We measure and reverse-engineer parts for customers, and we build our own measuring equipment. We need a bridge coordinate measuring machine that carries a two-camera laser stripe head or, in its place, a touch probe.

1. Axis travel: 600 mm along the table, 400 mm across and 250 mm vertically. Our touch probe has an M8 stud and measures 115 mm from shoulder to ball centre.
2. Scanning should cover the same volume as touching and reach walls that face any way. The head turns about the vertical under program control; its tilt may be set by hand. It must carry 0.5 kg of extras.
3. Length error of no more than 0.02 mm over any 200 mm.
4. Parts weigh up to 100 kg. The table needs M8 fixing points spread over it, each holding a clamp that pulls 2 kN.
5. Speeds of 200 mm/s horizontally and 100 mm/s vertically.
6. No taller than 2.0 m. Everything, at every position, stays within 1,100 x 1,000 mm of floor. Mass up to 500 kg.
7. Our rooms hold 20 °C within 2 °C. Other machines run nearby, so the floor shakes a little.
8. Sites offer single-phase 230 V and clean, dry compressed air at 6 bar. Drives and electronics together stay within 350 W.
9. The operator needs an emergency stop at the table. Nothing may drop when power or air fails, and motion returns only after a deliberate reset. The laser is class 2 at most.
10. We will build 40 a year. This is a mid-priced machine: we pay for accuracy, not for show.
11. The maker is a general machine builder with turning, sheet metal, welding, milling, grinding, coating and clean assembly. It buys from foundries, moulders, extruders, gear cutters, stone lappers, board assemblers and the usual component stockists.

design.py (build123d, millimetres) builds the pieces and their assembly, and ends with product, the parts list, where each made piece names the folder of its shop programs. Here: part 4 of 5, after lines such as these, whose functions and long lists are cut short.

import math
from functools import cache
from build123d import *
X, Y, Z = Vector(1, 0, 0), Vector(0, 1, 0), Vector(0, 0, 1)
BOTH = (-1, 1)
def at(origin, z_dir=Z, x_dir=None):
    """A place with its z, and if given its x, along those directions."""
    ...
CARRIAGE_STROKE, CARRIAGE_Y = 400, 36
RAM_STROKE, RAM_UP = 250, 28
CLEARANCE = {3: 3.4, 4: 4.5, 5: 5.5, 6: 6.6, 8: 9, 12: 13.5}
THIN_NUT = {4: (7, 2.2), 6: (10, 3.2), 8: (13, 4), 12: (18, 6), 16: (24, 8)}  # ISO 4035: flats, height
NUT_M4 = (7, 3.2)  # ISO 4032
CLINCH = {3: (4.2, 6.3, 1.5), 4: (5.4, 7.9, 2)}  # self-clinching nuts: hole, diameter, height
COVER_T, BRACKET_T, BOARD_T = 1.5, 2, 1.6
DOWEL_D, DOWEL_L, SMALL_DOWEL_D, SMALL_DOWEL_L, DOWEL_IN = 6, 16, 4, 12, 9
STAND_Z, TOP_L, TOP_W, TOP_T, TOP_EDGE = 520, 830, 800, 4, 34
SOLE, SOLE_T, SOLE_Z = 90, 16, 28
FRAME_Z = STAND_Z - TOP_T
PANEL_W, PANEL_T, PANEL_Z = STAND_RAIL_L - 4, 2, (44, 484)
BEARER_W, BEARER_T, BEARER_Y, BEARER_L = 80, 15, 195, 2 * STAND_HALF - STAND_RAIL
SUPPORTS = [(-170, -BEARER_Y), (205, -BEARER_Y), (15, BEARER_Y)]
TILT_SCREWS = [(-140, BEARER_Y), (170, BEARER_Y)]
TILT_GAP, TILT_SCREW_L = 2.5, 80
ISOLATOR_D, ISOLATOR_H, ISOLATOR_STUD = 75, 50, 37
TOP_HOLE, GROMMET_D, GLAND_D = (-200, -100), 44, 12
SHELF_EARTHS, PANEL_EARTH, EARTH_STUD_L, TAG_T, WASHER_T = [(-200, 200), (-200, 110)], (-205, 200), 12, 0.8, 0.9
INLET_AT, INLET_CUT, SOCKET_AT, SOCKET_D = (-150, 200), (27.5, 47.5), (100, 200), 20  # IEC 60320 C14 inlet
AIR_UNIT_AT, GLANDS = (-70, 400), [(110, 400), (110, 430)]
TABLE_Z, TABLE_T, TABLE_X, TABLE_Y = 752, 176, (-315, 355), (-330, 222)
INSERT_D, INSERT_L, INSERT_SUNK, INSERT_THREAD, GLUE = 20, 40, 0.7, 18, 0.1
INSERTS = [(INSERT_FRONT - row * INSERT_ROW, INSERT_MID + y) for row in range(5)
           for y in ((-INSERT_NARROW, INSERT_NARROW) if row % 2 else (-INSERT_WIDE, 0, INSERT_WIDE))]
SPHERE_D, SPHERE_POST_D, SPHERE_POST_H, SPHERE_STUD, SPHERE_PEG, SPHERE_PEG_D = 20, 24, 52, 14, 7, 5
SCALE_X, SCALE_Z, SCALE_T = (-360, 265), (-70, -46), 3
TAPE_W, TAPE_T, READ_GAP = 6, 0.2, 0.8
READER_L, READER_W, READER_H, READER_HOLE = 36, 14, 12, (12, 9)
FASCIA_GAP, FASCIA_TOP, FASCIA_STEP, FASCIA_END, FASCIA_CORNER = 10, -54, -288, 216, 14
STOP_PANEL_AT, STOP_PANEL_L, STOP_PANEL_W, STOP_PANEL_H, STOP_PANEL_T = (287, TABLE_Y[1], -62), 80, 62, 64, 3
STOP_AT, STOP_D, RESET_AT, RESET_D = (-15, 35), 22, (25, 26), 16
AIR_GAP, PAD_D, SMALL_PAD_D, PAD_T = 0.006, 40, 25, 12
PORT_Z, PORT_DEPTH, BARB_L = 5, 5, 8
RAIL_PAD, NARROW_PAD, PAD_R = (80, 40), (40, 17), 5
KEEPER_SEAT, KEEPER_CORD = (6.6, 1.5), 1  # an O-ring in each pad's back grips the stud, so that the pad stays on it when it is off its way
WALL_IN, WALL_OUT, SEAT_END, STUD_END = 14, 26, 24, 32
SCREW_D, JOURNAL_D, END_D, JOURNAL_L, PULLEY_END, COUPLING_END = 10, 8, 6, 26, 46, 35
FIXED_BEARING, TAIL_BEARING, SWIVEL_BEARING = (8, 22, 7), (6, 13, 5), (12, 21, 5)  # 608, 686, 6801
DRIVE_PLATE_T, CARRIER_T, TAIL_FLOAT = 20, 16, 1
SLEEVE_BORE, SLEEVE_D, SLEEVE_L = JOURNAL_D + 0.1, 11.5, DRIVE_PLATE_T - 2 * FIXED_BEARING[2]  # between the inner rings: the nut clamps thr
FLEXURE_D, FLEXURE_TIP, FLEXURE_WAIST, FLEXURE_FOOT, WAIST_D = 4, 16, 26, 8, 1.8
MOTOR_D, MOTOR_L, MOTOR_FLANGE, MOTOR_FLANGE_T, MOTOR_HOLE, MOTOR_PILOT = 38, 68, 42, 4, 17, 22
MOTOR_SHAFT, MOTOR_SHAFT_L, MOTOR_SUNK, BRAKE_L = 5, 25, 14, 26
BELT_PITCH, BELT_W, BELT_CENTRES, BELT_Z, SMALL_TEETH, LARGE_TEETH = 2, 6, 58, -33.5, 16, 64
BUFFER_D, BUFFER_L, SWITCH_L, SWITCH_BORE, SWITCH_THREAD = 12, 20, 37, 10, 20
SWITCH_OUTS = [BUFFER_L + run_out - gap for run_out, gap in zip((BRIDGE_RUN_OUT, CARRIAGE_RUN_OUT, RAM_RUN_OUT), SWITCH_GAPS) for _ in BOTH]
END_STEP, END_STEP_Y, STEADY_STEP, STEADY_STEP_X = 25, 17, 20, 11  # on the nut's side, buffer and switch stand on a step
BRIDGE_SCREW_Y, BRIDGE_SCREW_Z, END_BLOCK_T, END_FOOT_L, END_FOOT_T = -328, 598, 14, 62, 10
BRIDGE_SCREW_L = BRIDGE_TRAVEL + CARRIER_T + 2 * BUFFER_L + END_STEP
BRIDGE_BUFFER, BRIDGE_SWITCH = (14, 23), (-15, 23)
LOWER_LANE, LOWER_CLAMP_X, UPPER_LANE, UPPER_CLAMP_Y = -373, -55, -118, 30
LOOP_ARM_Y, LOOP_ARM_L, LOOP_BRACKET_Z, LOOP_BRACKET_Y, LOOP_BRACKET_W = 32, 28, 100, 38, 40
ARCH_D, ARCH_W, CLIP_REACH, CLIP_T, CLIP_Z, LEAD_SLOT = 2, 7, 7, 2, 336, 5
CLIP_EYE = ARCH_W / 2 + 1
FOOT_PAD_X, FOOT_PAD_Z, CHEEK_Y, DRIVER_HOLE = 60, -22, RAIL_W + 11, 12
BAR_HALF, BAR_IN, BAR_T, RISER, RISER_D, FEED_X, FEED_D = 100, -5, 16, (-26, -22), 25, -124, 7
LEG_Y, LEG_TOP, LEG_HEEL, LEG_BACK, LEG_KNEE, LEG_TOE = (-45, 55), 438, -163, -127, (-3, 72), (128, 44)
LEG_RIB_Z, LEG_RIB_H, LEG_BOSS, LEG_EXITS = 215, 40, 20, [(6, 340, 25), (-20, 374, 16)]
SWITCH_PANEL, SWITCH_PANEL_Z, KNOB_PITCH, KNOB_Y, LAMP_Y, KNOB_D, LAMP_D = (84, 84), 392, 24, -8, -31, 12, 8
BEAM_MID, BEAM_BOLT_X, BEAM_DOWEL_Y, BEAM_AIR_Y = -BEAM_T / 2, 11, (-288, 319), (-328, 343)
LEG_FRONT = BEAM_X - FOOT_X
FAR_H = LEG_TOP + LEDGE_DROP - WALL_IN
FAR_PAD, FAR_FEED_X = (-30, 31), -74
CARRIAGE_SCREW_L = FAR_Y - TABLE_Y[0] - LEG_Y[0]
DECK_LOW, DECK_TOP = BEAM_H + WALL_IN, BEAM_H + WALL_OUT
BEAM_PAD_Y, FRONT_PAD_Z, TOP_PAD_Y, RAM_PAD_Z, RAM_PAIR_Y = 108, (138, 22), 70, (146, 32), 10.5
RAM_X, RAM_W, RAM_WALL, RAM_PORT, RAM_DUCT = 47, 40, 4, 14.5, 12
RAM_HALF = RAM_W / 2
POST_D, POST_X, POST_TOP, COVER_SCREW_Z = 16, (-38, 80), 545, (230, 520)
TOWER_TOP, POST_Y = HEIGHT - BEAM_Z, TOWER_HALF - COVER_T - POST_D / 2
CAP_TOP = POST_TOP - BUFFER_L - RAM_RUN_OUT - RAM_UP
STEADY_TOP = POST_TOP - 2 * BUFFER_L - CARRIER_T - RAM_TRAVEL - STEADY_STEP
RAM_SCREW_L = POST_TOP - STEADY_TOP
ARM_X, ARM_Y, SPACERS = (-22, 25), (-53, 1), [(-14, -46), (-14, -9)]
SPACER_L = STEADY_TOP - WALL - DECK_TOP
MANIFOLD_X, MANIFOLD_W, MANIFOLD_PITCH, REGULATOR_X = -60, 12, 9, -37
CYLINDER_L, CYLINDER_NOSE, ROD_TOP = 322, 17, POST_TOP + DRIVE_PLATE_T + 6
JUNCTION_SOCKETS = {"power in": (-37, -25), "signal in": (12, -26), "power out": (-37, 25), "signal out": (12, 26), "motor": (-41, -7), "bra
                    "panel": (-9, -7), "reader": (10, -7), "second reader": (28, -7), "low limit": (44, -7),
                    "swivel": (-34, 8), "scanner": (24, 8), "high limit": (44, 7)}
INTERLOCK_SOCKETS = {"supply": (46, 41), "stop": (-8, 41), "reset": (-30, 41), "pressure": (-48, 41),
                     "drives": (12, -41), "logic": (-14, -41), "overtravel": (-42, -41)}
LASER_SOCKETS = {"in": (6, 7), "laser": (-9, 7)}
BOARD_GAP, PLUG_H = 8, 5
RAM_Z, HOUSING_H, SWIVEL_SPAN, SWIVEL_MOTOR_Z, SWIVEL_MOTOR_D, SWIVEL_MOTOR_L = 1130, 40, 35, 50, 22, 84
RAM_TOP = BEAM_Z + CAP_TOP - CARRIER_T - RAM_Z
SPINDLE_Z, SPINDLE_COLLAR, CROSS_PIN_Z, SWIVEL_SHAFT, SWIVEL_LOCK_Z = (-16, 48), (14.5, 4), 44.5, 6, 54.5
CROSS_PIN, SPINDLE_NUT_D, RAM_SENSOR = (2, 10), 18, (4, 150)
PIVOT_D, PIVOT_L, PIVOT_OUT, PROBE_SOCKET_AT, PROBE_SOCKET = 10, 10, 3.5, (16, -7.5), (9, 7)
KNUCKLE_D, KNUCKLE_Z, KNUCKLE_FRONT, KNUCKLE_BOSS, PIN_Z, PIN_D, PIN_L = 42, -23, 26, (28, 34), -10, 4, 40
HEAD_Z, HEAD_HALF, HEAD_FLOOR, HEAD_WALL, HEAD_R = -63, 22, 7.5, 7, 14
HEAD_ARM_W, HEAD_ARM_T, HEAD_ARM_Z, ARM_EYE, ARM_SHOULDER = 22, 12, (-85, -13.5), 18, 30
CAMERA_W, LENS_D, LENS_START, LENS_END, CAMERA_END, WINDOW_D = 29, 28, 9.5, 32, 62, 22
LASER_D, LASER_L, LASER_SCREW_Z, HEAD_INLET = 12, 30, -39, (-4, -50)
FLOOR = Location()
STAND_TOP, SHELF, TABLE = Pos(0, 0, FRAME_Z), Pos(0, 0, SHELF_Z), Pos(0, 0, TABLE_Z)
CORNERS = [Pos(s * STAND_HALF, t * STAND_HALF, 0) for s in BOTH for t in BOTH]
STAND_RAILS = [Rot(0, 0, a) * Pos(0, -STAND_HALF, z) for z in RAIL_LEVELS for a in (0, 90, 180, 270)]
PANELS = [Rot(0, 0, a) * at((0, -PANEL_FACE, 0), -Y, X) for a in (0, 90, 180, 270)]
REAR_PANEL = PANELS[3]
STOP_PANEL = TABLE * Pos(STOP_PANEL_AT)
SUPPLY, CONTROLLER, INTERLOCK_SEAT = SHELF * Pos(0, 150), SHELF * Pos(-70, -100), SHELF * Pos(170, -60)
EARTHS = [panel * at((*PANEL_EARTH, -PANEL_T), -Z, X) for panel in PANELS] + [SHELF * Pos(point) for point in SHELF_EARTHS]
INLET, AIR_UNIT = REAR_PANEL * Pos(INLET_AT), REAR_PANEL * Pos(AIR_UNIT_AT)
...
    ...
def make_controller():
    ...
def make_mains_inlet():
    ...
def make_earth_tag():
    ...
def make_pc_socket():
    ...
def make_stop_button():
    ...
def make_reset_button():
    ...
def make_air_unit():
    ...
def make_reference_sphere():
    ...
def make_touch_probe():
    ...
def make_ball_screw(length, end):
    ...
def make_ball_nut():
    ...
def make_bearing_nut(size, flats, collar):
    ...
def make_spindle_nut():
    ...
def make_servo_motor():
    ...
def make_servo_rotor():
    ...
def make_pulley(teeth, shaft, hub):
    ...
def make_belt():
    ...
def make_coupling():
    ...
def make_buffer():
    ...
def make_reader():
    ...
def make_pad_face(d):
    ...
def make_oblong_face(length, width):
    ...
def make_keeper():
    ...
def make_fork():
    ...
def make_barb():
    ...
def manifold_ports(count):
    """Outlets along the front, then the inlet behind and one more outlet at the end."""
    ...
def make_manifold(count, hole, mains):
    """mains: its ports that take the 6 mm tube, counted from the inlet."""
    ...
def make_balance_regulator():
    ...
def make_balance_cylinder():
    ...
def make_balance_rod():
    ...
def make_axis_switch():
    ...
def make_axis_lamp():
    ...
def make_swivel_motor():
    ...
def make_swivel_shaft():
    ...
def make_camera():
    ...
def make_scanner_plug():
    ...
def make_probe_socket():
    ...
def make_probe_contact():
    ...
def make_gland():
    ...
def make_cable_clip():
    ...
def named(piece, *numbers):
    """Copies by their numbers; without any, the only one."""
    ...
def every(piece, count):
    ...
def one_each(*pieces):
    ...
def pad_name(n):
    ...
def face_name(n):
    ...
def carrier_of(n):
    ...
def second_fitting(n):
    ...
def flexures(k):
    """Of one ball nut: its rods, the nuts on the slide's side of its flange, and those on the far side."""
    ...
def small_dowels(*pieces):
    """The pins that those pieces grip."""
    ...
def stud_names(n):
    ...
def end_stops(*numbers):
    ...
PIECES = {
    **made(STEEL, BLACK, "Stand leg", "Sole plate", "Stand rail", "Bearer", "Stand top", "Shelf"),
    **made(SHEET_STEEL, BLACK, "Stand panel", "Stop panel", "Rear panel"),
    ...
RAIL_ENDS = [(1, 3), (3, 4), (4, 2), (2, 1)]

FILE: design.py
BEARINGS = [  # bearing, number, shaft, housing
    *[("Fixed", n, "Bridge ball screw", "Bridge drive plate") for n in (1, 2)], ("Tail", 1, "Bridge ball screw", "End block"),
    *[("Fixed", n, "Carriage ball screw", "Motor mount") for n in (3, 4)], ("Tail", 2, "Carriage ball screw", "Far leg"),
    *[("Fixed", n, "Ram ball screw", "Ram drive plate") for n in (5, 6)], ("Tail", 3, "Ram ball screw", "Steady plate"),
    *[("Swivel", n, "Spindle", "Swivel housing") for n in (1, 2)]]
JOINS = [
    *[[f"Stand leg-{n}", other, "weld"] for n in range(1, 5) for other in (f"Sole plate-{n}", "Stand top-1")],
    *[[f"Stand rail-{n}", f"Stand leg-{leg}", "weld"] for n, legs in enumerate(2 * RAIL_ENDS, 1) for leg in legs],
    *[[bearer, rail, "weld"] for bearer in every("Bearer", 2) for rail in named("Stand rail", 6, 8)],
    *[["Shelf-1", rail, "weld"] for rail in named("Stand rail", 2, 4)],
    ["Motor box end-1", "Motor box-1", "weld"], *[[side, "Tower back-1", "weld"] for side in every("Tower side", 2)],
    *[[insert, "Granite-1", "glue"] for insert in every("Table insert", len(INSERTS))],
    ["Reference sphere-1", "Sphere post-1", "glue"], ["Touch probe-1", "Granite-1", "rests"],
    ["Bridge scale-1", "Granite-1", "glue"], ["Carriage scale-1", "Beam-1", "glue"], ["Ram scale-1", "Ram-1", "glue"],
    ["Ram sensor-1", "Ram-1", "glue"], ["Probe contact-1", "Knuckle-1", "glue"], *[[f"Keeper-{n}", pad_name(n), "press"] for n in PAD],
    *[[face_name(n), pad_name(n), "glue"] for n in PAD],
    # Thread lock, which also seals the port plugs
    *[[*stud_names(n), carrier_of(n), "glue"] for n in SHORT_STUDS + DOVETAIL_PADS], *[[*key.names, carrier_of(n), "glue"] for n, key in PAD_KEYS.items()],
    *[[rod, carrier, "glue"] for k, carrier in enumerate(one_each("Nut bracket", "Tie", "Ram cap")) for rod in flexures(k)[0]],
    *[[second_fitting(n), pad_name(n), "glue"] for n in END_PADS], ["Balance cylinder-1", "Ram cap-1", "glue"],
    *[[*grub.names, hub, "glue"] for grub, hub in zip([*LARGE_GRUBS, *SMALL_GRUBS, *COUPLING_GRUBS, SWIVEL_MOTOR_GRUB],
                                                     every("Screw pulley", 2) + every("Motor pulley", 2) + one_each("Coupling", "Coupling", "Swivel housing"))],
    *[[f"Filter-{n}", f"Camera-{n}", "glue"] for n in (1, 2)],
    ["Grommet-1", "Stand top-1", "snap"], ["Trunk bush-1", "Main leg-1", "press"], ["Lead bush-1", "Main leg-1", "press"],
    *[[bush, "Ram cap-1", "press"] for bush in every("Duct bush", 2)],
    # The sheet flows into the knurl and groove of each clinch part
    *[[nut, f"{s.sheet[0]}-1", "press"] for s in Screws.every for nut in s.nuts], *[[post, "Leg cover-1", "press"] for post in every("Clinch standoff", len(LEG_COVER_POSTS))],
    *[[stud, panel, "press"] for stud, panel in zip(every("Earth stud", 4), every("Stand panel", 3) + one_each("Rear panel"))],
    ["Dowel-1", "Foot-1", "press"], ["Dowel-2", "Main leg-1", "press"], ["Dowel-3", "Far leg-1", "press"], ["Cross pin-1", "Spindle-1", "press"],
    *[[pin, f"{grips}-1", "press"] for grips, _ in SMALL_DOWELS for pin in small_dowels(grips)],
    *[[piece, "Knuckle-1", "press"] for piece in one_each("Knuckle pin", "Pivot sleeve", "Probe socket")],
    # Outer rings are pressed in. Inner rings are push fits: clamped by their nuts, or free to slide on a screw's tail
    *[[f"{use} bearing {ring}-{n}", f"{piece}-1", "press"] for use, n, *seats in BEARINGS for ring, piece in zip(("inner", "outer"), seats)],
]


BEND = 3.05  # radius, in diameters
SHEATH, TUBE, CORES = "black rubber", "#3a78c8 plastic", ("red plastic", "black plastic")

DATA_D, MAIN_TUBE_D, TUBE_D, MOTOR_LEAD_D, HEAD_LEAD_D, LEAD_D, WIRE_D, CORE_D = 7, 6, 4, 5, 4, 3, 2.5, 1.2
# The two trunks are flat high-flex cables, 16 x 3, each with a cambered steel band in its jacket that carries the upper run. They lie one on the other,
# with the soft air tube (6 x 4, least radius 15) beside them, and roll at 8.7 thicknesses or more; the ram's flat leads roll at 7.7.
TRUNK_D = 3
POWER, SIGNAL, AIR = (3.3, 1.5, 4.5), (3.3, 4.5, 1.5), (-8.3, 3, 3)  # in the clamps: offset across, height in the lower run and in the upper run
UNDER_TABLE, LOWER_BIGHT, UPPER_BIGHT = 550, 105, 215
ARCH_Y, ARCH_Z, OUTLET_Z = POST_Y - CLIP_REACH + 0.5, CAP_TOP + 36, DECK_TOP + MANIFOLD_W / 2


def run(body, datum, *points):
    return [(body, (datum * Pos(point)).position) for point in points]


def stub(body, place, start, end):
    """A straight end along the z of a place."""
    return run(body, place, (0, 0, start), (0, 0, end))


def plug(body, seat, socket, reach):
    """The end of a lead that stands in a board's socket, from the socket outward."""
    return stub(body, seat * Pos(*socket, BOARD_GAP + BOARD_T), PLUG_H, PLUG_H + reach)


def bight(corners):
    """Two corners that are rounded into one half circle."""
    radius = (corners[1][1] - corners[0][1]).length / 2
    return [(*corner, radius) for corner in corners]


def cable(d, finish, *runs):
    """A cable through the corners of its runs, bent round each."""
    corners = [corner for part in runs for corner in part]
    ways = [(b[1] - a[1]).normalized() for a, b in zip(corners, corners[1:])]
    through = [(*corners[0], ways[0])]
    for (body, point, *radius), before, after in zip(corners[1:], ways, ways[1:]):
        lead = (radius or [BEND * d])[0] * math.tan(math.radians(before.get_angle(after)) / 2)
        ends = [(body, point - lead * before, before), (body, point + lead * after, after)] if lead > 0.5 else [(body, point, after)]
        through += [end for end in ends if (end[1] - through[-1][1]).length > 0.5]
    return {"d": d, "finish": finish, "through": [[body, list(point), list(way)] for body, point, way in [*through, (*corners[-1], ways[-1])]]}


def switch_tail(body, k, reach):
    """The end of a limit switch's lead, from that far behind its seat."""
    return stub(body, SWITCHES[k], -reach, SWITCH_OUTS[k] - SWITCH_L)


def stand_cables():
    def frame(*points):
        return run("frame", FLOOR, *points)

    def board(name, reach):
        return plug("frame", INTERLOCK_SEAT, INTERLOCK_SOCKETS[name], reach)[::-1]

    def terminal(y, rise):
        return stub("frame", SUPPLY * Pos(-100, y), 16, 16 + rise)

    def inlet(x, y):
        return stub("frame", INLET * Pos(x, y), -24, -60)

    def socket(column, y, rise=90):
        return stub("frame", CONTROLLER * Pos(32 * column - 68, y), 59, 59 + rise)

    def grommet(x, y, top=UNDER_TABLE):
        return stub("frame", Pos(TOP_HOLE) * Pos(x, y), AIR_UNIT_AT[1], top)

    def to_leg(lane, entry, hole, riser):
        """Under the granite, over the side cover's floor at x = entry, round the bight and up the foot at x = riser."""
        y, floor = LOWER_LANE + lane[0], seen(FLOOR, CLAMPS[0])[0].Z
        low, high, grip = floor + lane[1], seen(FLOOR, CLAMPS[1])[0].Z + lane[2], seen(FLOOR, CLAMPS[1])[0].X
        cross = floor + min(lane[1:])
        return (grommet(*hole) + frame((entry, TOP_HOLE[1] + hole[1], UNDER_TABLE), (entry, -250, UNDER_TABLE), (entry, -288, cross), (entry, y, cross), (entry + 60, y, low),
                                       (LOWER_CLAMP_X, y, low))
                + bight(frame((LOWER_BIGHT + lane[2], y, low), (LOWER_BIGHT + lane[2], y, high))) + run("bridge", FLOOR, (grip - 8, y, high))
                + run("bridge", FOOT, (riser, -39, high - TABLE_Z), (riser, -35, -55), (riser, RISER[1], WALL_IN), (riser, RISER[1], 90)))

    def leg_board(x, name):
        return run("bridge", FOOT, (x, 14, 180)) + plug("bridge", LEG_BOARD_SEAT, JUNCTION_SOCKETS[name], 26)[::-1]

    def over_stand_top(d, hole, *points):
        """It lies on the stand's top, under the granite, and goes down through the grommet."""
        z, (x, y) = STAND_Z + d / 2, (a + b for a, b in zip(TOP_HOLE, hole))
        return frame(*[(*p, z) for p in points], (x + 90, y, z), (x + 40, y, z + 16), (x, y, z + 16), (x, y, AIR_UNIT_AT[1]))

    def earth(k, rise=40):
        return stub("frame", EARTHS[k] * Pos(12, 0), TAG_T, rise)

    stop, reset = (seen(FLOOR, STOP_PANEL * Pos(point))[0] for point in (STOP_AT, RESET_AT))
    gap_x, front_switch = TABLE_X[1] + FASCIA_GAP / 2 + 1, seen(FLOOR, SWITCHES[1])[0]
    return [
        cable(2.5, "brown plastic", inlet(-7, 12), terminal(40, 60)[::-1]),
        cable(2.5, "blue plastic", inlet(7, 12), terminal(30, 60)[::-1]),
        cable(2.5, "green plastic", inlet(0, -14), earth(4)[::-1]),
        cable(2.5, "green plastic", earth(5), terminal(20, 24)[::-1]),
        *[cable(2.5, "green plastic", earth(5, 86), earth(k)[::-1]) for k in range(len(PANELS))],
        cable(MOTOR_LEAD_D, SHEATH, terminal(-25, 50), board("supply", 50)),
        cable(MOTOR_LEAD_D, SHEATH, frame(stop - 42 * Z), over_stand_top(MOTOR_LEAD_D, (4, 11), (stop.X, stop.Y), (240, 60)), board("stop", 70)),
        cable(4, SHEATH, frame(reset - 28 * Z), over_stand_top(4, (-3, 13), (reset.X, reset.Y), (250, 70)), board("reset", 80)),
        cable(4, SHEATH, run("frame", AIR_UNIT, (88, 44, 28), (88, 70, 28), (180, 70, 40), (180, 30, 40), (180, 30, -50)),
              frame((-215, -140, 330)), board("pressure", 110)),
        *[cable(d, SHEATH, run("frame", CONTROLLER, (94, y, 17), (125, y, 17), (150, y, 60)), board(name, 45))
          for name, y, d in (("drives", 20, MOTOR_LEAD_D), ("logic", -10, 4), ("overtravel", -40, 4))],
        cable(DATA_D, SHEATH, stub("frame", REAR_PANEL * Pos(SOCKET_AT), -16, -50), frame((-200, -40, 230)), socket(3, 32, 58)[::-1]),
        cable(MOTOR_LEAD_D, SHEATH, socket(1, -32), grommet(10, -6, UNDER_TABLE - 10), run("frame", MOTORS[0], (0, -58, MOTOR_L - 7), (0, -18, MOTOR_L - 7))),
        cable(LEAD_D, SHEATH, socket(2, -32), grommet(-11, 8, UNDER_TABLE + 12),
              run("frame", BRIDGE_DRIVE, (120, -36, -43), (120, BRIDGE_SWITCH[1], -43)), switch_tail("frame", 0, 43)),
        cable(LEAD_D, SHEATH, switch_tail("frame", 1, gap_x - front_switch.X)[::-1], frame((gap_x, -130, front_switch.Z)),
              over_stand_top(LEAD_D, (12, 3), (gap_x, -130)), socket(1, 32)[::-1]),
        cable(TRUNK_D, SHEATH, socket(0, -32), to_leg(POWER, -280, (-1, 0), RISER[0] + 5), leg_board(RISER[0], "power in")),
        cable(TRUNK_D, SHEATH, socket(0, 32), to_leg(SIGNAL, -258, (2, -8), RISER[0] + 1.5), leg_board(RISER[0] - 6, "signal in")),
        cable(MAIN_TUBE_D, SHEATH, run("frame", AIR_UNIT, (112, 0, 28), (124, 0, 28), (146, 0, 44), (180, 0, 44), (180, 0, -40)),
              to_leg(AIR, BRIDGE_DRIVE.position.X - DRIVE_PLATE_T - 4.5, (-10, -4), RISER[0] - 5),
              run("bridge", FOOT, (RISER[0] - 5, RISER[1], 142)), stub("bridge", LEG_MANIFOLD * manifold_ports(4)[-2], 34, 3)),
    ]


def pad_inlet(n, reach):
    return stub("bridge" if n <= 7 else "carriage", port(n, 1), reach, 3)


def bridge_cables():
    def leg(*points):
        return run("bridge", FOOT, *points)

    def beam(*points):
        return run("bridge", BEAM, *points)

    def board(name, reach, shift=0):
        return plug("bridge", LEG_BOARD_SEAT * Pos(shift, 0), JUNCTION_SOCKETS[name], reach)

    def outlet(k, reach):
        return stub("bridge", LEG_MANIFOLD * manifold_ports(4)[k], 3, reach)

    def to_carriage(lane, dy, side):
        (y, z, _), x = LEG_EXITS[0], UPPER_LANE + lane[0]
        y, low, high = y + dy, BRACKET_T + lane[1], LOOP_BRACKET_Z + lane[2]
        return (leg((-95, y, z), (x - 56, y, z), (x + LEG_FRONT, y, LEG_TOP + low)) + beam((x, UPPER_CLAMP_Y, low))
                + bight(beam((x, UPPER_BIGHT + lane[2], low), (x, UPPER_BIGHT + lane[2], high)))
                + run("carriage", CARRIAGE, (x, LOOP_BRACKET_Y, high), (x, side, high)))

    def tower_board(name, side):
        return run("carriage", CARRIAGE, (-92, side, 190)) + plug("carriage", TOWER_BOARD_SEAT, JUNCTION_SOCKETS[name], 23)[::-1]

    def out_behind(dy, dz, x, top):
        y, z = LEG_EXITS[1][0] + dy, LEG_EXITS[1][1] + dz
        return leg((-75, y, z), (x, y, z), (x, y, LEG_TOP + top))

    return [
        cable(TRUNK_D, SHEATH, board("power out", 25), to_carriage(POWER, -1, 4), tower_board("power in", 14)),
        cable(TRUNK_D, SHEATH, board("signal out", 34), to_carriage(SIGNAL, -4.5, -18), tower_board("signal in", -18)),
        cable(MAIN_TUBE_D, SHEATH, outlet(-1, 33), leg((-40, 41, 320)), to_carriage(AIR, 5.5, -6),
              stub("carriage", TOWER_MANIFOLD * manifold_ports(9)[-2], 28, 3)),
        cable(LEAD_D, SHEATH, run("bridge", READERS[0], (-READER_L / 2, -11.5, 6), (-43, -11.5, 6), (-43, -20, 32)),  # it rises behind the outer pad's rib
              leg((RISER[0] - 7, -16, 80), (-66, 26, 180)), board("reader", 14)[::-1]),
        cable(MOTOR_LEAD_D, SHEATH, board("motor", 20), out_behind(3, -2, -156, 15), beam((-105, -372, 15), (-105, -450, 15)),
              run("bridge", MOTORS[1], (0, -37, MOTOR_L - 7), (0, -18, MOTOR_L - 7))),
        cable(LEAD_D, SHEATH, board("low limit", 50), out_behind(-4, 0, -148, 7), beam((-100, -365, 7), (-100, -386, 7)), switch_tail("bridge", 2, 27)),
        cable(LEAD_D, SHEATH, board("high limit", 40), out_behind(1, 4, -146, 4), beam((-101, -300, 4), (-101, -20, 4), (-101, 10, 16), (-101, 50, 16), (-101, 80, 4), (-101, 385, 4)),
              switch_tail("bridge", 3, 26)),
        *[cable(CORE_D, colour, stub("bridge", place * Pos(0, 1.5 * s), -length, -length - 14), board("panel", 12 + 3 * k + s, 5 - 2 * k)[::-1])
          for k, (place, length) in enumerate([(lamp, 18) for lamp in LAMPS[::-1]] + [(knob, 22) for knob in KNOBS[::-1]]) for s, colour in zip(BOTH, CORES)],
        *[cable(TUBE_D, TUBE, outlet(k, 20), leg((*feed, 62), *[(*feed, -1)] * (n in DOVETAIL_PADS)), pad_inlet(n, -FEED_X - FOOT_PAD_X - RAIL_PAD[0] / 2))
          for k, n, feed in zip((1, 0, 2), (1, 3, 5), FOOT_FEEDS)],
        cable(TUBE_D, TUBE, outlet(3, 30), leg((-26, 30, 66), (-34, 30, 330), (LEG_FRONT + BEAM_MID - 16, 16, 380), (LEG_FRONT + BEAM_MID, BEAM_AIR_Y[0] - TABLE_Y[0], 412)),
              beam(*[(BEAM_MID, y, 45) for y in BEAM_AIR_Y], (BEAM_MID, BEAM_AIR_Y[1], -40), (FAR_FEED_X, BEAM_AIR_Y[1], 40 - FAR_H)),
              pad_inlet(7, FAR_PAD[0] - PAD_D / 2 - FAR_FEED_X)),
    ]


def carriage_cables():
    def tower(*points):
        return run("carriage", CARRIAGE, *points)

    def board(name, reach):
        return plug("carriage", TOWER_BOARD_SEAT, JUNCTION_SOCKETS[name], reach)

    def outlet(k, reach):
        return stub("carriage", TOWER_MANIFOLD * manifold_ports(9)[k], 3, reach)

    def joint(s):
        """A flat lead ends in a moulded joint in the cap's bush; round leads go on from there."""
        return run("ram", RAM, (s * RAM_DUCT, s * RAM_DUCT, RAM_TOP + CARRIER_T - 4))

    def arch(s, low):
        x = RAM_X + s * RAM_DUCT
        eye, _ = seen(CARRIAGE, CLIPS[s > 0] * Pos(CLIP_REACH, 0, CLIP_EYE))
        return (tower((eye.X, eye.Y, low), eye + 10 * Z) + run("ram", CARRIAGE, (x, s * ARCH_Y, ARCH_Z - 40))
                + bight(run("ram", CARRIAGE, (x, s * ARCH_Y, ARCH_Z), (x, s * RAM_DUCT, ARCH_Z))) + joint(s))

    face, under_plate, on_plate = MANIFOLD_X + MANIFOLD_W / 2, DECK_TOP + 3, POST_TOP + DRIVE_PLATE_T + LEAD_D / 2
    drop = OUTLET_Z - RAM_PAD_Z[0] - SMALL_PAD_D / 2
    return [
        cable(MOTOR_LEAD_D, SHEATH, board("motor", 19), tower((-48, 32, 498)), run("carriage", MOTORS[2], (0, -18, MOTOR_L - 7))),
        cable(LEAD_D, SHEATH, board("brake", 14), tower((-42, 24, 476)), run("carriage", MOTORS[2], (-4, -18.5, MOTOR_L + 15))),
        cable(LEAD_D, SHEATH, run("carriage", READERS[1], (READER_L / 2, -7, 6), (28.5, -7, 6)), tower((-87, -45, -8), (-87, -45, 200)), board("reader", 16)[::-1]),
        cable(LEAD_D, SHEATH, run("carriage", READERS[2], (-READER_L / 2, -7, 6), (-40, -7, 6)), tower((10, 28, 254), (-70, 0, 254)), board("second reader", 11)[::-1]),
        cable(LEAD_D, SHEATH, switch_tail("carriage", 4, STEADY_TOP + STEADY_STEP - under_plate)[::-1],
              tower((-25, -31.5, under_plate), (-45, -31.5, 206), (-72, -31.5, 206)), board("low limit", 12)[::-1]),
        cable(LEAD_D, SHEATH, switch_tail("carriage", 5, DRIVE_PLATE_T + 9.5)[::-1],  # it lies on the plate, clear of the pulley
              tower((29, -52, on_plate + 8), (4, -54, on_plate), (-18, -54, on_plate), (-30, -39, on_plate), (-50, -39, on_plate + 6), (-50, -39, 500)),
              board("high limit", 12)[::-1]),
        cable(ARCH_D, SHEATH, board("swivel", 16), tower((-78, 22, 276), (-15, 22, 276), (15, ARCH_Y, 276)), arch(1, 276)),
        cable(HEAD_LEAD_D, SHEATH, joint(1), run("ram", RAM, (RAM_DUCT, RAM_DUCT, 190), (5, 5, 160), (5, 5, SWIVEL_MOTOR_Z + SWIVEL_MOTOR_L))),
        cable(2, SHEATH, joint(1), run("ram", RAM, (RAM_DUCT, RAM_DUCT, 215), (14, 7, 190), (14.8, RAM_SENSOR[0], 170), (14.8, RAM_SENSOR[0], RAM_SENSOR[1] + 6))),
        cable(ARCH_D, SHEATH, board("scanner", 20), tower((-80, -34, 214), (-30, -36, 214), (-22, -55.5, 214), (22, -55.5, 214), (32.5, -55.5, 224)), arch(-1, 260)),
        cable(HEAD_LEAD_D, SHEATH, joint(-1), run("ram", RAM, (-RAM_DUCT, -RAM_DUCT, 4), (-36, -RAM_DUCT, 4), (-72, 12, -10)),  # 180 hang free; half a turn either way takes 160
              run("scanner", HEAD, (-72, 12, 18), (*HEAD_INLET, 43), (*HEAD_INLET, -HEAD_WALL))),
        *[cable(TUBE_D, TUBE, outlet(k, PORT_Z - face), pad_inlet(n, OUTLET_Z - FRONT_PAD_Z[0] - PAD_D / 2)) for k, n in ((0, 8), (8, 10))],
        *[cable(TUBE_D, TUBE, outlet(k, BEAM_MID - face), pad_inlet(n, TOP_PAD_Y - PAD_D / 2 - MANIFOLD_PITCH)) for k, n in ((3, 14), (5, 15))],
        *[cable(TUBE_D, TUBE, outlet(k, 20), pad_inlet(n, drop)) for k, n in ((4, 16), (1, 20), (7, 22))],
        cable(TUBE_D, TUBE, outlet(2, 20), tower((-10, -21, OUTLET_Z + 4.5), (22, -23.5, OUTLET_Z + 4.5), (38, -27, OUTLET_Z + 10), (72, -27, OUTLET_Z + 10)), pad_inlet(18, drop + 10)),
        cable(TUBE_D, TUBE, outlet(-1, 99.5), pad_inlet(12, 21)),
        cable(TUBE_D, TUBE, outlet(6, 20), stub("carriage", REGULATOR, 90, 39)),
        cable(TUBE_D, TUBE, stub("carriage", REGULATOR, -3, -50), tower((RAM_X, 0, POST_TOP + 50), (RAM_X, 0, ROD_TOP + 3))),
    ]


def head_cables():
    def board(name, shift=0):
        return plug("scanner", LASER_BOARD_SEAT * Pos(shift, 0), LASER_SOCKETS[name], 12)

    inlet = stub("scanner", HEAD * Pos(HEAD_INLET), -HEAD_WALL, -20)
    sides = [run("scanner", camera, (8, s * (CAMERA_W / 2 + 10), 50), (8, s * CAMERA_W / 2, 50)) for s, camera in zip((1, -1), CAMERAS)]
    return [cable(WIRE_D, SHEATH, inlet, sides[0]), cable(WIRE_D, SHEATH, inlet, run("scanner", HEAD, (16, -15, -24), (16, 60, -24)), sides[1]),
            cable(WIRE_D, SHEATH, inlet, run("scanner", HEAD, (12, -15, -20)), board("in")[::-1]),
            *[cable(CORE_D, colour, board("laser", s), stub("scanner", LASER * Pos(2 * s, 0), LASER_L + 5, LASER_L)) for s, colour in zip(BOTH, CORES)],
            *[cable(1, colour, stub("head", PROBE_OUTLET * Pos(0.55 * s, 0), -PROBE_SOCKET[1], 3.3 - PROBE_SOCKET_AT[0])) for s, colour in zip(BOTH, CORES)]]


def pad_links():
    under_beam = run("carriage", CARRIAGE, (PORT_Z, BEAM_PAD_Y, -18), (BEAM_MID, 60, -PORT_Z))
    return [cable(TUBE_D, TUBE, run(pad_inlet(n, 0)[0][0], port(n, -1), (0, 0, 3)), under_beam if fed == 24 else [], pad_inlet(fed, 20)) for n, fed in FEEDS.items()] + [
        cable(TUBE_D, TUBE, stub("carriage", port(n, -1) * Pos(FORK_HALF * math.copysign(1, seen(port(n, -1), PAD[fed])[0].X), 0, FORK_H), 3, 20), pad_inlet(fed, 20))
        for n, pair in FORKS.items() for fed in pair]


# ---- Order of assembly
def put(names, way=Z, travel=60):
    """One step: a copy, a group (@), or a list of copies; a name without a number is the only copy. way: a direction, or a list of moves."""
    names = [names] if isinstance(names, str) else names
    approach = {"path": way} if isinstance(way, list) else {"from": list(way), "travel": travel}
    return [{"put": [n if n[0] == "@" or n.rpartition("-")[2].isdigit() else f"{n}-1" for n in names], **approach}]


def group(name, way, travel, *steps):
    """Steps done aside, and the step that brings the result in."""
    return [{"group": name, "steps": [step for part in steps for step in part]}, *put(f"@{name}", way, travel)]


def outward(place):
    return Plane(place).z_dir


def fasten(*patterns):
    return [step for s in patterns for step in put(s.names, outward(s.places[0]), s.length + s.sunk + 5)]


def clinched(piece, way=Z, travel=60):
    """A sheet piece, its nuts pressed in first."""
    return group(f"{piece.lower()} with nuts", way, travel, put(piece), *[put(s.nuts, -outward(s.places[0]), 4) for s in Screws.every if s.sheet and s.sheet[0] == piece])

def earth_point(k):
    """Tag and washer; on a panel, with their stud and nut."""
    way, on_panel = outward(EARTHS[k]), k < len(PANELS)
    return [step for piece in ["Earth stud"] * on_panel + ["Earth tag", "Lock washer"] + ["Earth nut"] * on_panel
            for step in put(f"{piece}-{k + 1}", -way if piece == "Earth stud" else way, 20)]


def bearing(use, number, way):
    return put([f"{use} bearing {ring}-{number}" for ring in ("inner", "outer")], way)


def end_stop(number):
    return [step for name in end_stops(number) for step in put(name, outward(BUFFERS[number - 1]), 35)]


def pad(n, way, travel):
    return group(f"pad {n}", way, travel, put(pad_name(n)), put(face_name(n), -outward(PAD[n]), 10), put(f"Keeper-{n}", outward(PAD[n]), 10),
                 put(f"Barb-{n}", outward(port(n, 1)), 10), put(second_fitting(n), outward(port(n, -1)), 10))


def studs(*numbers):
    return [step for n in numbers for name in stud_names(n) + (PAD_KEYS[n].names if n in PAD_KEYS else []) for step in put(name, outward(PAD[n]), 40)]


def master_pads(*numbers):
    """Their studs first, then the pads onto the balls."""
    return studs(*numbers) + [step for n in numbers for step in pad(n, -outward(PAD[n]), 20)]


def stand_flexures(k):
    """The rods into their carrier, and the first nut onto each."""
    return [step for names in flexures(k)[:2] for step in put(names, -outward(NUTS[k]), 40)]


def lock_flexures(k):
    return put(flexures(k)[2], -outward(NUTS[k]), 10)


def pin(piece):
    return put(small_dowels(piece), -outward(next(places[0] for pair, places in SMALL_DOWELS.items() if pair[0] == piece)), 15)


def belt_stage(k, way):
    return [*put(f"Screw pulley-{k + 1}", way), *put(f"Motor pulley-{k + 1}", way), *fasten(LARGE_GRUBS[k], SMALL_GRUBS[k]),
            {"put": [f"Belt-{k + 1}"], "in_place": "wound"}]  # the endless belt slides on together with its flanged pulleys


def board_on_posts(name, posts, screws):
    return [*fasten(posts), *put(name, outward(posts.places[0]), 20), *fasten(screws)]


def clamp(k):
    return [*put(f"Cable clamp-{k + 1}", Z, 15), *fasten(CLAMP_SCREWS[k])]


def order():
    # Each screw, and the spindle, goes into its first bearing while a tube backs the inner ring through the empty second seat. Its spacer sleeve, the second bearing,
    # pushed on both rings, and the tail bearing follow while the shaft's other end is free for an anvil. A split sleeve seats the ram screw's tail bearing.
    stand = [
        group("stand", Z, 100, put("Stand top"), put(every("Stand leg", 4), -Z), put(named("Stand rail", 5, 6, 7, 8), -Z, 500), put(every("Bearer", 2), -Z, 100),
              put(every("Stand rail", 4), -Z, 100), put("Shelf", X, 700), put(every("Sole plate", 4), -Z),
              *[group(f"foot {n}", -Z, 70, put(f"Levelling foot-{n}"), put(f"Nut M16-{n}")) for n in range(1, 5)]),
        put("Grommet-1"), put("Power supply"), put("Controller"), fasten(SUPPLY_SCREWS, CONTROLLER_SCREWS),
        board_on_posts("Interlock board", INTERLOCK_POSTS, INTERLOCK_SCREWS), earth_point(4), earth_point(5), fasten(EARTH_SCREWS)]
    table = [
        group("table", Z, 100, put("Granite"), put(every("Table insert", len(INSERTS))), put("Bridge scale", -Y), put(every("Isolator", 3), -Z), put(every("Nut M12", 3), -Z)),
        put(named("Nut M12", 4, 5, 6), -Z),
        *[group(f"anti-tilt screw {n}", -Z, 130, put(f"Anti-tilt screw-{n}"), put(f"Nut M12-{6 + n}", Z, 90)) for n in (1, 2)],
        group("bridge drive", -Y, 200, put("Bridge drive plate"), bearing("Fixed", 1, X), end_stop(1),
              put(["Servo motor", "Servo rotor"], X), fasten(MOTOR_SCREWS[0]),
              group("bridge screw", X, 60, put(["Bridge ball screw", "Bridge ball nut"]), group("nut bracket", -X, 320, put("Nut bracket"), stand_flexures(0)), lock_flexures(0),
                    clinched("Loop arm"), fasten(LOOP_ARM_SCREWS)),
              put("Bearing sleeve-1", -X), bearing("Fixed", 2, -X), put("Bearing nut-1", -X), belt_stage(0, -X),
              group("end block", X, 60, put("End block"), bearing("Tail", 1, -X), end_stop(2))),
        put("Drive spacer", Y, 80), fasten(BRIDGE_PLATE_SCREWS, END_BLOCK_SCREWS), clamp(1),
        put("Drive bar", -Y), pin("Drive bar"), fasten(BAR_SCREWS), put("Scale reader-1"), fasten(READER_SCREWS[0])]
    panel = outward(LEG_PANEL)
    bridge = [
        group("main leg", -X, 500, put("Foot"), pin("Foot"), studs(1, 2), put("Dowel-1"), put("Main leg"), fasten(LEG_BOLTS), pad(1, -Z, 80), pad(2, -Z, 80),
              pad(3, -X, 170), pad(4, X, 170), studs(3, 4),
              group("switch panel", panel, 40, put("Switch panel"), put(every("Axis switch", 3) + every("Axis lamp", 3), panel),
                    put(every("Axis switch nut", 3) + every("Axis lamp nut", 3), -panel)),
              fasten(LEG_PANEL_SCREWS), put(["Trunk bush", "Lead bush"], outward(LEG_BUSHES[0][0]))),
        pad(5, -X, 170), pad(6, X, 170), studs(5, 6), put("Foot side plate", -Y), fasten(SIDE_BOLTS, SIDE_SCREWS),
        put("Dowel-2"), group("beam", Z, 60, put("Beam"), put("Carriage scale", -Z)), fasten(BEAM_BOLTS[0]),
        group("motor mount", -Y, 60, put("Motor mount"), bearing("Fixed", 3, Y)), fasten(MOUNT_SCREWS),
        group("carriage screw", Y, 150, put(["Carriage ball screw", "Carriage ball nut"]), group("tie", -Y, 500, put("Tie"), stand_flexures(1)), lock_flexures(1)),
        put("Bearing sleeve-2", -Y), bearing("Fixed", 4, -Y), put("Bearing nut-2", -Y),
        group("far leg", Y, 100, put("Far leg"), bearing("Tail", 2, -Y), master_pads(7)), put("Dowel-3", Z, 180), fasten(BEAM_BOLTS[1]),
        put("Coupling", -Y), put(["Servo motor-2", "Servo rotor-2"], -Y), fasten(MOTOR_SCREWS[1], *COUPLING_GRUBS),
        *[group(f"stop block {k + 1}", Z, 60, put(f"Stop block-{k + 1}"), end_stop(3 + k)) + fasten(STOP_SCREWS[k]) for k in (0, 1)]]
    carriage = [
        group("carriage front", X, 80, put("Front plate"), pin("Front plate"), master_pads(*PAD_CARRIERS["Front plate"]),
              group("ram guide", X, 60, put("Ram guide"), pin("Ram guide")), fasten(GUIDE_SCREWS),
              put("Scale reader-2", -X), fasten(READER_SCREWS[1])),
        pad(24, Y, 180), studs(24),
        fasten(TIE_FRONT_SCREW), put("Rear plate", -X), fasten(TIE_REAR_SCREWS), pin("Rear plate"), pad(12, Z, 130), pad(13, Z, 130), pad(14, Z, 40), pad(15, Z, 40),
        group("tower frame", Z, 60, put("Top plate"), put(named("Tower post", 3, 4)), fasten(*CLIP_POSTS), put(every("Cable clip", 2), -X), fasten(*CLIP_SCREWS),
              put(named("Tower post", 1, 2)), fasten(POST_LOW_SCREWS), put("Tower manifold"), fasten(TOWER_MANIFOLD_SCREWS)),
        fasten(DECK_SCREWS), studs(12, 13, 14, 15), put(every("Spacer", 2)),
        group("steady plate", Z, 350, put("Steady plate"), end_stop(5)), fasten(STEADY_SCREWS),
        group("ram reader", Z, 60, clinched("Reader bracket"), put("Scale reader-3", -X), fasten(READER_SCREWS[2])), fasten(READER_BRACKET_SCREWS)]
    ram = [
        group("ram", Z, 620, put("Ram"), put("Ram scale", Y), put("Ram sensor", -Z, 130),
              group("swivel", -Z, 100, put("Swivel housing"), bearing("Swivel", 1, -Z), put("Spindle", -Z), put("Spindle sleeve"), bearing("Swivel", 2, Z), put("Spindle nut"),
                    put(["Swivel motor", "Swivel motor shaft"]), put("Cross pin", X, 30), fasten(SWIVEL_MOTOR_GRUB)),
              fasten(HOUSING_SCREWS)),
        *[pad(n, -Z, 190) + studs(n) for n in PAD_CARRIERS["Ram guide"]],
        group("ram drive", Z, 420, put("Ram drive plate"), bearing("Fixed", 5, -Z), end_stop(6),
              put(["Ram motor", "Ram rotor", "Ram brake"], -Z), put("Balance regulator", -Z), fasten(MOTOR_SCREWS[2], REGULATOR_SCREWS),
              group("ram cap", -Z, 160, put("Ram cap"), put(every("Duct bush", 2)), put(["Balance cylinder", "Balance rod"], -Z, 100), put("Rod nut"),
                    stand_flexures(2), put(["Ram ball screw", "Ram ball nut"], -Z, 150), lock_flexures(2)),
              put("Bearing sleeve-3"), bearing("Fixed", 6, Z), put("Bearing nut-3"), bearing("Tail", 3, -Z)),
        fasten(POST_TOP_SCREWS, RAM_CAP_SCREWS), put("Rod nut-2"), belt_stage(1, Z), board_on_posts("Junction board-2", TOWER_BOARD_POSTS, TOWER_BOARD_SCREWS)]
    head = [
        group("knuckle", -Z, 60, put("Knuckle"), put("Pivot sleeve", -X), put("Probe contact", -Z), put("Probe socket", Y)), put("Knuckle pin", -X), fasten(KNUCKLE_GRUB),
        group("scanner", -X, 60, put("Scanner housing"), put("Laser", -Z), fasten(LASER_GRUB), put("Scanner plug"),
              *[group(f"camera {n}", X, 60, put(f"Camera-{n}"), put(f"Filter-{n}", -outward(CAMERAS[n - 1]))) for n in (1, 2)], fasten(*CAMERA_SCREWS),
              board_on_posts("Laser board", LASER_BOARD_POSTS, LASER_BOARD_SCREWS), put("Head arm", -X), fasten(HEAD_ARM_SCREWS),
              put("Scanner lid", X), fasten(LID_SCREWS)),
        fasten(KNUCKLE_BOLT)]
    covers = [
        clinched("Cable tray", -X), fasten(TRAY_SCREWS), clamp(2), put("Loop bracket", -X), fasten(LOOP_BRACKET_SCREWS), clamp(3),
        group("leg cover", [[0, 40, 0], [0, 0, -28], [600, 0, 0]], None, put("Leg cover"),
              put(every("Clinch standoff", len(LEG_COVER_POSTS)), Y), put("Junction board-1", -Y), fasten(LEG_BOARD_SCREWS), put("Leg manifold", -Y), fasten(LEG_MANIFOLD_SCREWS)),
        put("Far leg cover", Y), fasten(LEG_COVER_SCREWS, FAR_COVER_SCREWS),
        *[put(f"Beam cap-{k + 1}", s * Y) + put(f"Foot end cover-{k + 1}", s * X) + fasten(BEAM_CAP_SCREWS[k], FOOT_END_SCREWS[k]) for k, s in enumerate(BOTH)],
        group("motor box", -Y, 140, put("Motor box"), put("Motor box end", -Y)), fasten(BOX_SCREWS),
        fasten(SHOULDER_POSTS), put(["Left shoulder", "Right shoulder"], Z, 250), fasten(SHOULDER_SCREWS),
        put("Tower front", X, 100), group("tower hood", Z, 420, put("Tower back"), put(every("Tower side", 2), -Z)), fasten(*TOWER_SCREWS),
        clinched("Drive hood", -X, 120), fasten(HOOD_SCREWS), group("side cover", -Y, 120, clinched("Side cover"), clamp(0)), fasten(SKIRT_SCREWS, HOOD_TAB_SCREW, FASCIA_POSTS),
        put("Fascia", X), fasten(FASCIA_SCREWS), put("Bearing cap", X),
        *[group(f"panel {k + 1}", outward(PANELS[k]), 60, put(f"Stand panel-{k + 1}"), earth_point(k)) for k in (0, 1, 2)],
        group("stop panel", Y, 80, put("Stop panel"), put(["Stop button", "Reset button"]), put(["Stop button nut", "Reset button nut"], -Z)), fasten(STOP_PANEL_SCREWS),
        group("rear panel", -X, 60, clinched("Rear panel"), earth_point(3), put(["Mains inlet", "PC socket", "Air unit", *every("Gland", 2)], -X),
              put(["PC socket nut", *every("Gland nut", 2)], X), fasten(INLET_SCREWS, AIR_UNIT_SCREWS)),
        fasten(*PANEL_SCREWS), group("sphere", Z, 30, put("Sphere post"), put("Reference sphere")), put("Touch probe")]
    return [step for part in stand + table + bridge + carriage + ram + head + covers for step in part]


def copies(shape, places):
    return [place * shape for place in places]


def clinch_nuts(size):
    return copies(make_clinch_nut(size), [place for s in Screws.every if s.size == size for place in s.nut_places])


def screws(kind, size, length):
    return [place * make_screw(kind, size, length) for s in Screws.every if (s.kind, s.size, s.length) == (kind, size, length) for place in s.places]


if __name__ == "__main__":
    under_bearer, granite_low = FRAME_Z - BEARER_T - THIN_NUT[12][1], TABLE_Z - TABLE_T
    on_posts = Pos(0, 0, BOARD_GAP)
    pad_places = {kind: [PAD[n] for n in numbers] for kind, (_, _, numbers) in PAD_KINDS.items()}
    motor, rotor, ball_nut = make_servo_motor(), make_servo_rotor(), make_ball_nut()
    assembly = Compound(children=[
        TABLE * make_granite(),  # Granite-1
        *copies(make_stand_leg(), [c * Pos(0, 0, SOLE_Z + SOLE_T) for c in CORNERS]),  # Stand leg
        *copies(make_sole_plate(), [c * Pos(0, 0, SOLE_Z) for c in CORNERS]),  # Sole plate
        *copies(make_stand_rail(), STAND_RAILS),  # Stand rail
        *copies(make_bearer(), [STAND_TOP * Pos(0, s * BEARER_Y) for s in BOTH]),  # Bearer
        STAND_TOP * make_stand_top(),  # Stand top-1
        SHELF * make_shelf(),  # Shelf-1
        *copies(make_stand_panel(), PANELS[:3]),  # Stand panel
        STOP_PANEL * make_stop_panel(),  # Stop panel-1
        REAR_PANEL * make_rear_panel(),  # Rear panel-1
        *copies(make_levelling_foot(), CORNERS),  # Levelling foot
        *copies(make_nut(16), [c * Pos(0, 0, SOLE_Z - THIN_NUT[16][1]) for c in CORNERS]),  # Nut M16
        *copies(make_isolator(), [Pos(*p, granite_low - ISOLATOR_H) for p in SUPPORTS]),  # Isolator
        *copies(make_nut(12), [Pos(*p, STAND_Z) for p in SUPPORTS] + [Pos(*p, under_bearer) for p in SUPPORTS + TILT_SCREWS]),  # Nut M12
        *copies(make_tilt_screw(), [at((*p, granite_low - TILT_GAP - TILT_SCREW_L), -Z) for p in TILT_SCREWS]),  # Anti-tilt screw
        Pos(*TOP_HOLE, STAND_Z) * make_grommet(),  # Grommet-1
        *copies(make_gland(), [REAR_PANEL * Pos(p) for p in GLANDS]),  # Gland
        *copies(make_nut(GLAND_D), [REAR_PANEL * at((*p, -PANEL_T), -Z) for p in GLANDS]),  # Gland nut
        SUPPLY * make_power_supply(),  # Power supply-1
        CONTROLLER * make_controller(),  # Controller-1
        INTERLOCK_SEAT * on_posts * make_interlock_board(),  # Interlock board-1
        INLET * make_mains_inlet(),  # Mains inlet-1
        *copies(make_pin(4, EARTH_STUD_L), [p * Pos(0, 0, -PANEL_T) for p in EARTHS[:len(PANELS)]]),  # Earth stud
        *copies(make_earth_tag(), EARTHS),  # Earth tag
        *copies(make_ring(4.1, 7.6, WASHER_T), [p * Pos(0, 0, TAG_T) for p in EARTHS]),  # Lock washer
        *copies(make_nut(4, NUT_M4), [p * Pos(0, 0, TAG_T + WASHER_T) for p in EARTHS[:len(PANELS)]]),  # Earth nut
        REAR_PANEL * Pos(SOCKET_AT) * make_pc_socket(),  # PC socket-1
        REAR_PANEL * Pos(*SOCKET_AT, -PANEL_T - 4) * make_ring(SOCKET_D, 26, 4),  # PC socket nut-1
        STOP_PANEL * Pos(STOP_AT) * make_stop_button(),  # Stop button-1
        STOP_PANEL * Pos(*STOP_AT, -STOP_PANEL_T - 6) * make_ring(STOP_D, 29, 6),  # Stop button nut-1
        STOP_PANEL * Pos(RESET_AT) * make_reset_button(),  # Reset button-1
        STOP_PANEL * Pos(*RESET_AT, -STOP_PANEL_T - 4) * make_ring(RESET_D, 21, 4),  # Reset button nut-1
        AIR_UNIT * make_air_unit(),  # Air unit-1
        *copies(make_table_insert(), [TABLE * Pos(*p, -INSERT_SUNK) for p in INSERTS]),  # Table insert
        TABLE * Pos(INSERTS[-1]) * make_sphere_post(),  # Sphere post-1
        TABLE * Pos(*INSERTS[-1], SPHERE_POST_H) * make_reference_sphere(),  # Reference sphere-1
        TABLE * Pos(-12, -48, 5) * Rot(0, 0, -20) * at((0, 0, 0), -X, Y) * make_touch_probe(),  # Touch probe-1
        TABLE * make_strip(SCALE_X, (TABLE_Y[0] - SCALE_T, TABLE_Y[0]), SCALE_Z),  # Bridge scale-1
        TABLE * make_side_cover(),  # Side cover-1
        TABLE * make_fascia(),  # Fascia-1
        BRIDGE_DRIVE * make_drive_hood(),  # Drive hood-1
        BRIDGE_DRIVE * make_bridge_drive_plate(),  # Bridge drive plate-1
        BRIDGE_DRIVE * make_drive_spacer(),  # Drive spacer-1
        END_BLOCK * make_end_block(),  # End block-1
        END_BLOCK * Pos(0, 0, END_BLOCK_T) * make_bearing_cap(),  # Bearing cap-1
        BRIDGE_DRIVE * make_ball_screw(BRIDGE_SCREW_L, PULLEY_END),  # Bridge ball screw-1
        CARRIAGE_DRIVE * make_ball_screw(CARRIAGE_SCREW_L, COUPLING_END),  # Carriage ball screw-1
        RAM_DRIVE * make_ball_screw(RAM_SCREW_L, PULLEY_END),  # Ram ball screw-1
        NUTS[0] * ball_nut,  # Bridge ball nut-1
        NUTS[1] * ball_nut,  # Carriage ball nut-1
        NUTS[2] * ball_nut,  # Ram ball nut-1
        *copies(make_flexure(), FLEXURES),  # Flexure
        *copies(make_nut(FLEXURE_D), FLEXURE_NUTS),  # Flexure nut
        *copies(make_inner_ring(*FIXED_BEARING), FIXED_SEATS),  # Fixed bearing inner
        *copies(make_outer_ring(*FIXED_BEARING), FIXED_SEATS),  # Fixed bearing outer
        *copies(make_inner_ring(*TAIL_BEARING), TAILS),  # Tail bearing inner
        *copies(make_outer_ring(*TAIL_BEARING), TAILS),  # Tail bearing outer
        *copies(make_ring(SLEEVE_BORE, SLEEVE_D, SLEEVE_L), [d * Pos(0, 0, -FIXED_BEARING[2] - SLEEVE_L) for d in DRIVES]),  # Bearing sleeve
        *copies(make_bearing_nut(JOURNAL_D, 13, SLEEVE_D), [d * at((0, 0, -DRIVE_PLATE_T), -Z) for d in DRIVES]),  # Bearing nut
        *copies(motor, MOTORS[:2]),  # Servo motor
        *copies(rotor, MOTORS[:2]),  # Servo rotor
        MOTORS[2] * motor,  # Ram motor-1
        MOTORS[2] * rotor,  # Ram rotor-1
        MOTORS[2] * Pos(0, 0, MOTOR_L) * make_pin(MOTOR_D, BRAKE_L),  # Ram brake-1
        *copies(make_pulley(LARGE_TEETH, END_D, 16), LARGE_PULLEYS),  # Screw pulley
        *copies(make_pulley(SMALL_TEETH, MOTOR_SHAFT, 14), SMALL_PULLEYS),  # Motor pulley
        *copies(make_belt(), [d * Pos(0, 0, BELT_Z) for d in BELT_DRIVES]),  # Belt

        COUPLING * make_coupling(),  # Coupling-1
        *copies(make_buffer(), BUFFERS),  # Buffer
        *copies(make_pin(8, SWITCH_L), [p * Pos(0, 0, out - SWITCH_L) for p, out in zip(SWITCHES, SWITCH_OUTS)]),  # Limit switch
        *copies(make_nut(8), SWITCHES),  # Limit switch nut
        *copies(make_reader(), READERS),  # Scale reader
        *copies(make_cable_clamp(), CLAMPS),  # Cable clamp
        *copies(make_rail_pad(), pad_places["Rail pad"]),  # Rail pad
        *copies(make_air_pad(), pad_places["Air pad"]),  # Air pad
        *copies(make_narrow_pad(), pad_places["Narrow pad"]),  # Narrow pad
        *copies(make_small_pad(), pad_places["Small pad"]),  # Small pad
        *copies(make_oblong_face(*RAIL_PAD), pad_places["Rail pad"]),  # Rail pad face
        *copies(make_pad_face(PAD_D), pad_places["Air pad"]),  # Pad face
        *copies(make_oblong_face(*NARROW_PAD), pad_places["Narrow pad"]),  # Narrow pad face
        *copies(make_pad_face(SMALL_PAD_D), pad_places["Small pad"]),  # Small pad face
        *copies(make_keeper(), [PAD[n] * RAISED[n] * Pos(0, 0, PAD_T - KEEPER_SEAT[1] + KEEPER_CORD / 2) for n in PAD]),  # Keeper
        *copies(make_fork(), [port(n, -1) for n in FORKS]),  # Fork barb
        *copies(make_short_stud(), [PAD[n] * RAISED[n] for n in SHORT_STUDS]),  # Short stud
        *copies(make_long_stud(), [PAD[n] * RAISED[n] for n in LONG_STUDS]),  # Long stud
        *copies(make_nut(8), [PADS[n - 1] * RAISED[n] * Pos(0, 0, WALL_OUT) for n in PRELOAD_PADS]),  # Stud nut
        *copies(make_barb(), [port(n, 1) for n in PAD] + [port(n, -1) for n in LINKED_PADS]),  # Barb
        *copies(make_screw(SET, 3, 3), [port(n, -1) * Pos(0, 0, -1) for n in END_PADS]),  # Port plug
        NUT_BRACKET * make_nut_bracket(),  # Nut bracket-1
        NUT_BRACKET * make_loop_arm(),  # Loop arm-1
        FOOT * make_drive_bar(),  # Drive bar-1
        FOOT * make_foot(),  # Foot-1
        FOOT * make_foot_side_plate(),  # Foot side plate-1
        *copies(make_foot_end_cover(), FOOT_ENDS),  # Foot end cover
        FOOT * make_main_leg(),  # Main leg-1
        FOOT * make_leg_cover(),  # Leg cover-1
        *copies(make_pin(DOWEL_D, DOWEL_L), [p * Pos(0, 0, -DOWEL_L / 2) for p in DOWELS]),  # Dowel
        *copies(make_pin(SMALL_DOWEL_D, SMALL_DOWEL_L), [p * Pos(0, 0, DOWEL_IN - SMALL_DOWEL_L) for places in SMALL_DOWELS.values() for p in places]),  # Small dowel
        LEG_PANEL * make_switch_panel(),  # Switch panel-1
        *copies(make_axis_switch(), KNOBS),  # Axis switch
        *copies(make_ring(KNOB_D, 16, 3), [p * Pos(0, 0, -COVER_T - 3) for p in KNOBS]),  # Axis switch nut
        LEG_BUSHES[0][0] * make_cable_bush(LEG_BUSHES[0][1]),  # Trunk bush-1
        LEG_BUSHES[1][0] * make_cable_bush(LEG_BUSHES[1][1]),  # Lead bush-1
        *copies(make_axis_lamp(), LAMPS),  # Axis lamp
        *copies(make_ring(LAMP_D, 11, 3), [p * Pos(0, 0, -COVER_T - 3) for p in LAMPS]),  # Axis lamp nut
        *copies(make_junction_board(), [LEG_BOARD_SEAT * on_posts, TOWER_BOARD_SEAT * on_posts]),  # Junction board
        *copies(make_ring(3, CLINCH[3][0], BOARD_GAP + BRACKET_T), LEG_COVER_POSTS),  # Clinch standoff
        LEG_MANIFOLD * make_manifold(4, CLEARANCE[3], 2),  # Leg manifold-1
        FAR_LEG * make_far_leg(),  # Far leg-1
        FAR_LEG * make_far_leg_cover(),  # Far leg cover-1
        BEAM * make_beam(),  # Beam-1
        *copies(make_beam_cap(), BEAM_CAPS),  # Beam cap
        BEAM * make_strip((-1 - TAPE_W, -1), about(CARRIAGE_STROKE + 30, seen(CARRIAGE, READERS[1])[0].Y), (-TAPE_T, 0)),  # Carriage scale-1
        *copies(make_stop_block(), STOPS),  # Stop block
        CARRIAGE_DRIVE * make_motor_mount(),  # Motor mount-1
        MOTOR_BOX * make_motor_box(),  # Motor box-1
        MOTOR_BOX * make_motor_box_end(),  # Motor box end-1
        BEAM * make_cable_tray(),  # Cable tray-1
        CARRIAGE * make_front_plate(),  # Front plate-1
        CARRIAGE * make_rear_plate(),  # Rear plate-1
        CARRIAGE * make_top_plate(),  # Top plate-1
        CARRIAGE * make_tie(),  # Tie-1
        CARRIAGE * make_ram_guide(),  # Ram guide-1
        *copies(make_tower_post(), POSTS),  # Tower post
        CARRIAGE * make_ram_drive_plate(),  # Ram drive plate-1
        CARRIAGE * make_steady_plate(),  # Steady plate-1
        *copies(make_ring(5.3, 10, SPACER_L), [CARRIAGE * Pos(*p, DECK_TOP) for p in SPACERS]),  # Spacer
        CARRIAGE * make_reader_bracket(),  # Reader bracket-1
        CARRIAGE * make_loop_bracket(),  # Loop bracket-1
        *copies(make_cable_clip(), CLIPS),  # Cable clip
        TOWER_MANIFOLD * make_manifold(9, CLEARANCE[3], 1),  # Tower manifold-1
        REGULATOR * make_balance_regulator(),  # Balance regulator-1
        CARRIAGE * make_left_shoulder(),  # Left shoulder-1
        CARRIAGE * make_right_shoulder(),  # Right shoulder-1
        CARRIAGE * make_tower_front(),  # Tower front-1
        CARRIAGE * make_tower_back(),  # Tower back-1
        *copies(make_tower_side(), TOWER_SIDES),  # Tower side
        RAM * make_ram(),  # Ram-1
        RAM * make_ram_cap(),  # Ram cap-1
        RAM * make_strip(about(TAPE_W, RAM_HALF - 3.5), (RAM_HALF, RAM_HALF + TAPE_T), (RAM_TOP - RAM_STROKE - 55, RAM_TOP - 25)),  # Ram scale-1
        RAM * make_strip(about(2.4, RAM_HALF - RAM_WALL - 1.2), about(6, RAM_SENSOR[0]), about(12, RAM_SENSOR[1])),  # Ram sensor-1
        RAM * Pos(0, 0, RAM_TOP) * make_balance_cylinder(),  # Balance cylinder-1
        CARRIAGE * Pos(RAM_X, 0, ROD_TOP) * make_balance_rod(),  # Balance rod-1
        *copies(make_nut(6), [CARRIAGE * Pos(RAM_X, 0, POST_TOP + z) for z in (-THIN_NUT[6][1], DRIVE_PLATE_T)]),  # Rod nut
        *copies(make_cable_bush(FEED_D), [RAM * Pos(s * RAM_DUCT, s * RAM_DUCT, RAM_TOP + CARRIER_T) for s in BOTH]),  # Duct bush
        RAM * make_swivel_housing(),  # Swivel housing-1
        *copies(make_inner_ring(*SWIVEL_BEARING), SWIVEL_SEATS),  # Swivel bearing inner
        *copies(make_outer_ring(*SWIVEL_BEARING), SWIVEL_SEATS),  # Swivel bearing outer
        RAM * Pos(0, 0, SWIVEL_BEARING[2]) * make_ring(SWIVEL_BEARING[0] + 0.1, SPINDLE_COLLAR[0], SWIVEL_SPAN - 2 * SWIVEL_BEARING[2]),  # Spindle sleeve-1
        RAM * Pos(0, 0, SWIVEL_SPAN) * make_spindle_nut(),  # Spindle nut-1
        RAM * at((-CROSS_PIN[1] / 2, 0, CROSS_PIN_Z), X) * make_pin(*CROSS_PIN),  # Cross pin-1
        RAM * Pos(0, 0, SWIVEL_MOTOR_Z) * make_swivel_motor(),  # Swivel motor-1
        RAM * Pos(0, 0, SWIVEL_MOTOR_Z) * make_swivel_shaft(),  # Swivel motor shaft-1
        RAM * make_spindle(),  # Spindle-1
        KNUCKLE * make_knuckle(),  # Knuckle-1
        KNUCKLE * Pos(0, 0, -HEAD_HALF - PIVOT_OUT) * make_ring(CLEARANCE[6], PIVOT_D, PIVOT_L),  # Pivot sleeve-1
        PROBE_MOUNT * make_probe_contact(),  # Probe contact-1
        PROBE_OUTLET * make_probe_socket(),  # Probe socket-1
        RAM * at((2 - HEAD_HALF - HEAD_ARM_T, 0, PIN_Z), X) * make_pin(PIN_D, PIN_L),  # Knuckle pin-1
        RAM * make_head_arm(),  # Head arm-1
        HEAD * make_scanner_housing(),  # Scanner housing-1
        HEAD * make_scanner_lid(),  # Scanner lid-1
        *copies(make_camera(), CAMERAS),  # Camera
        *copies(make_pin(LENS_D - 1, 2), [p * Pos(0, 0, LENS_START - 2) for p in CAMERAS]),  # Filter
        LASER * make_pin(LASER_D - 0.05, LASER_L),  # Laser-1
        LASER_BOARD_SEAT * on_posts * make_laser_board(),  # Laser board-1
        HEAD * Pos(HEAD_INLET) * make_scanner_plug(),  # Scanner plug-1
        *clinch_nuts(3),  # Clinch nut M3
        *clinch_nuts(4),  # Clinch nut M4
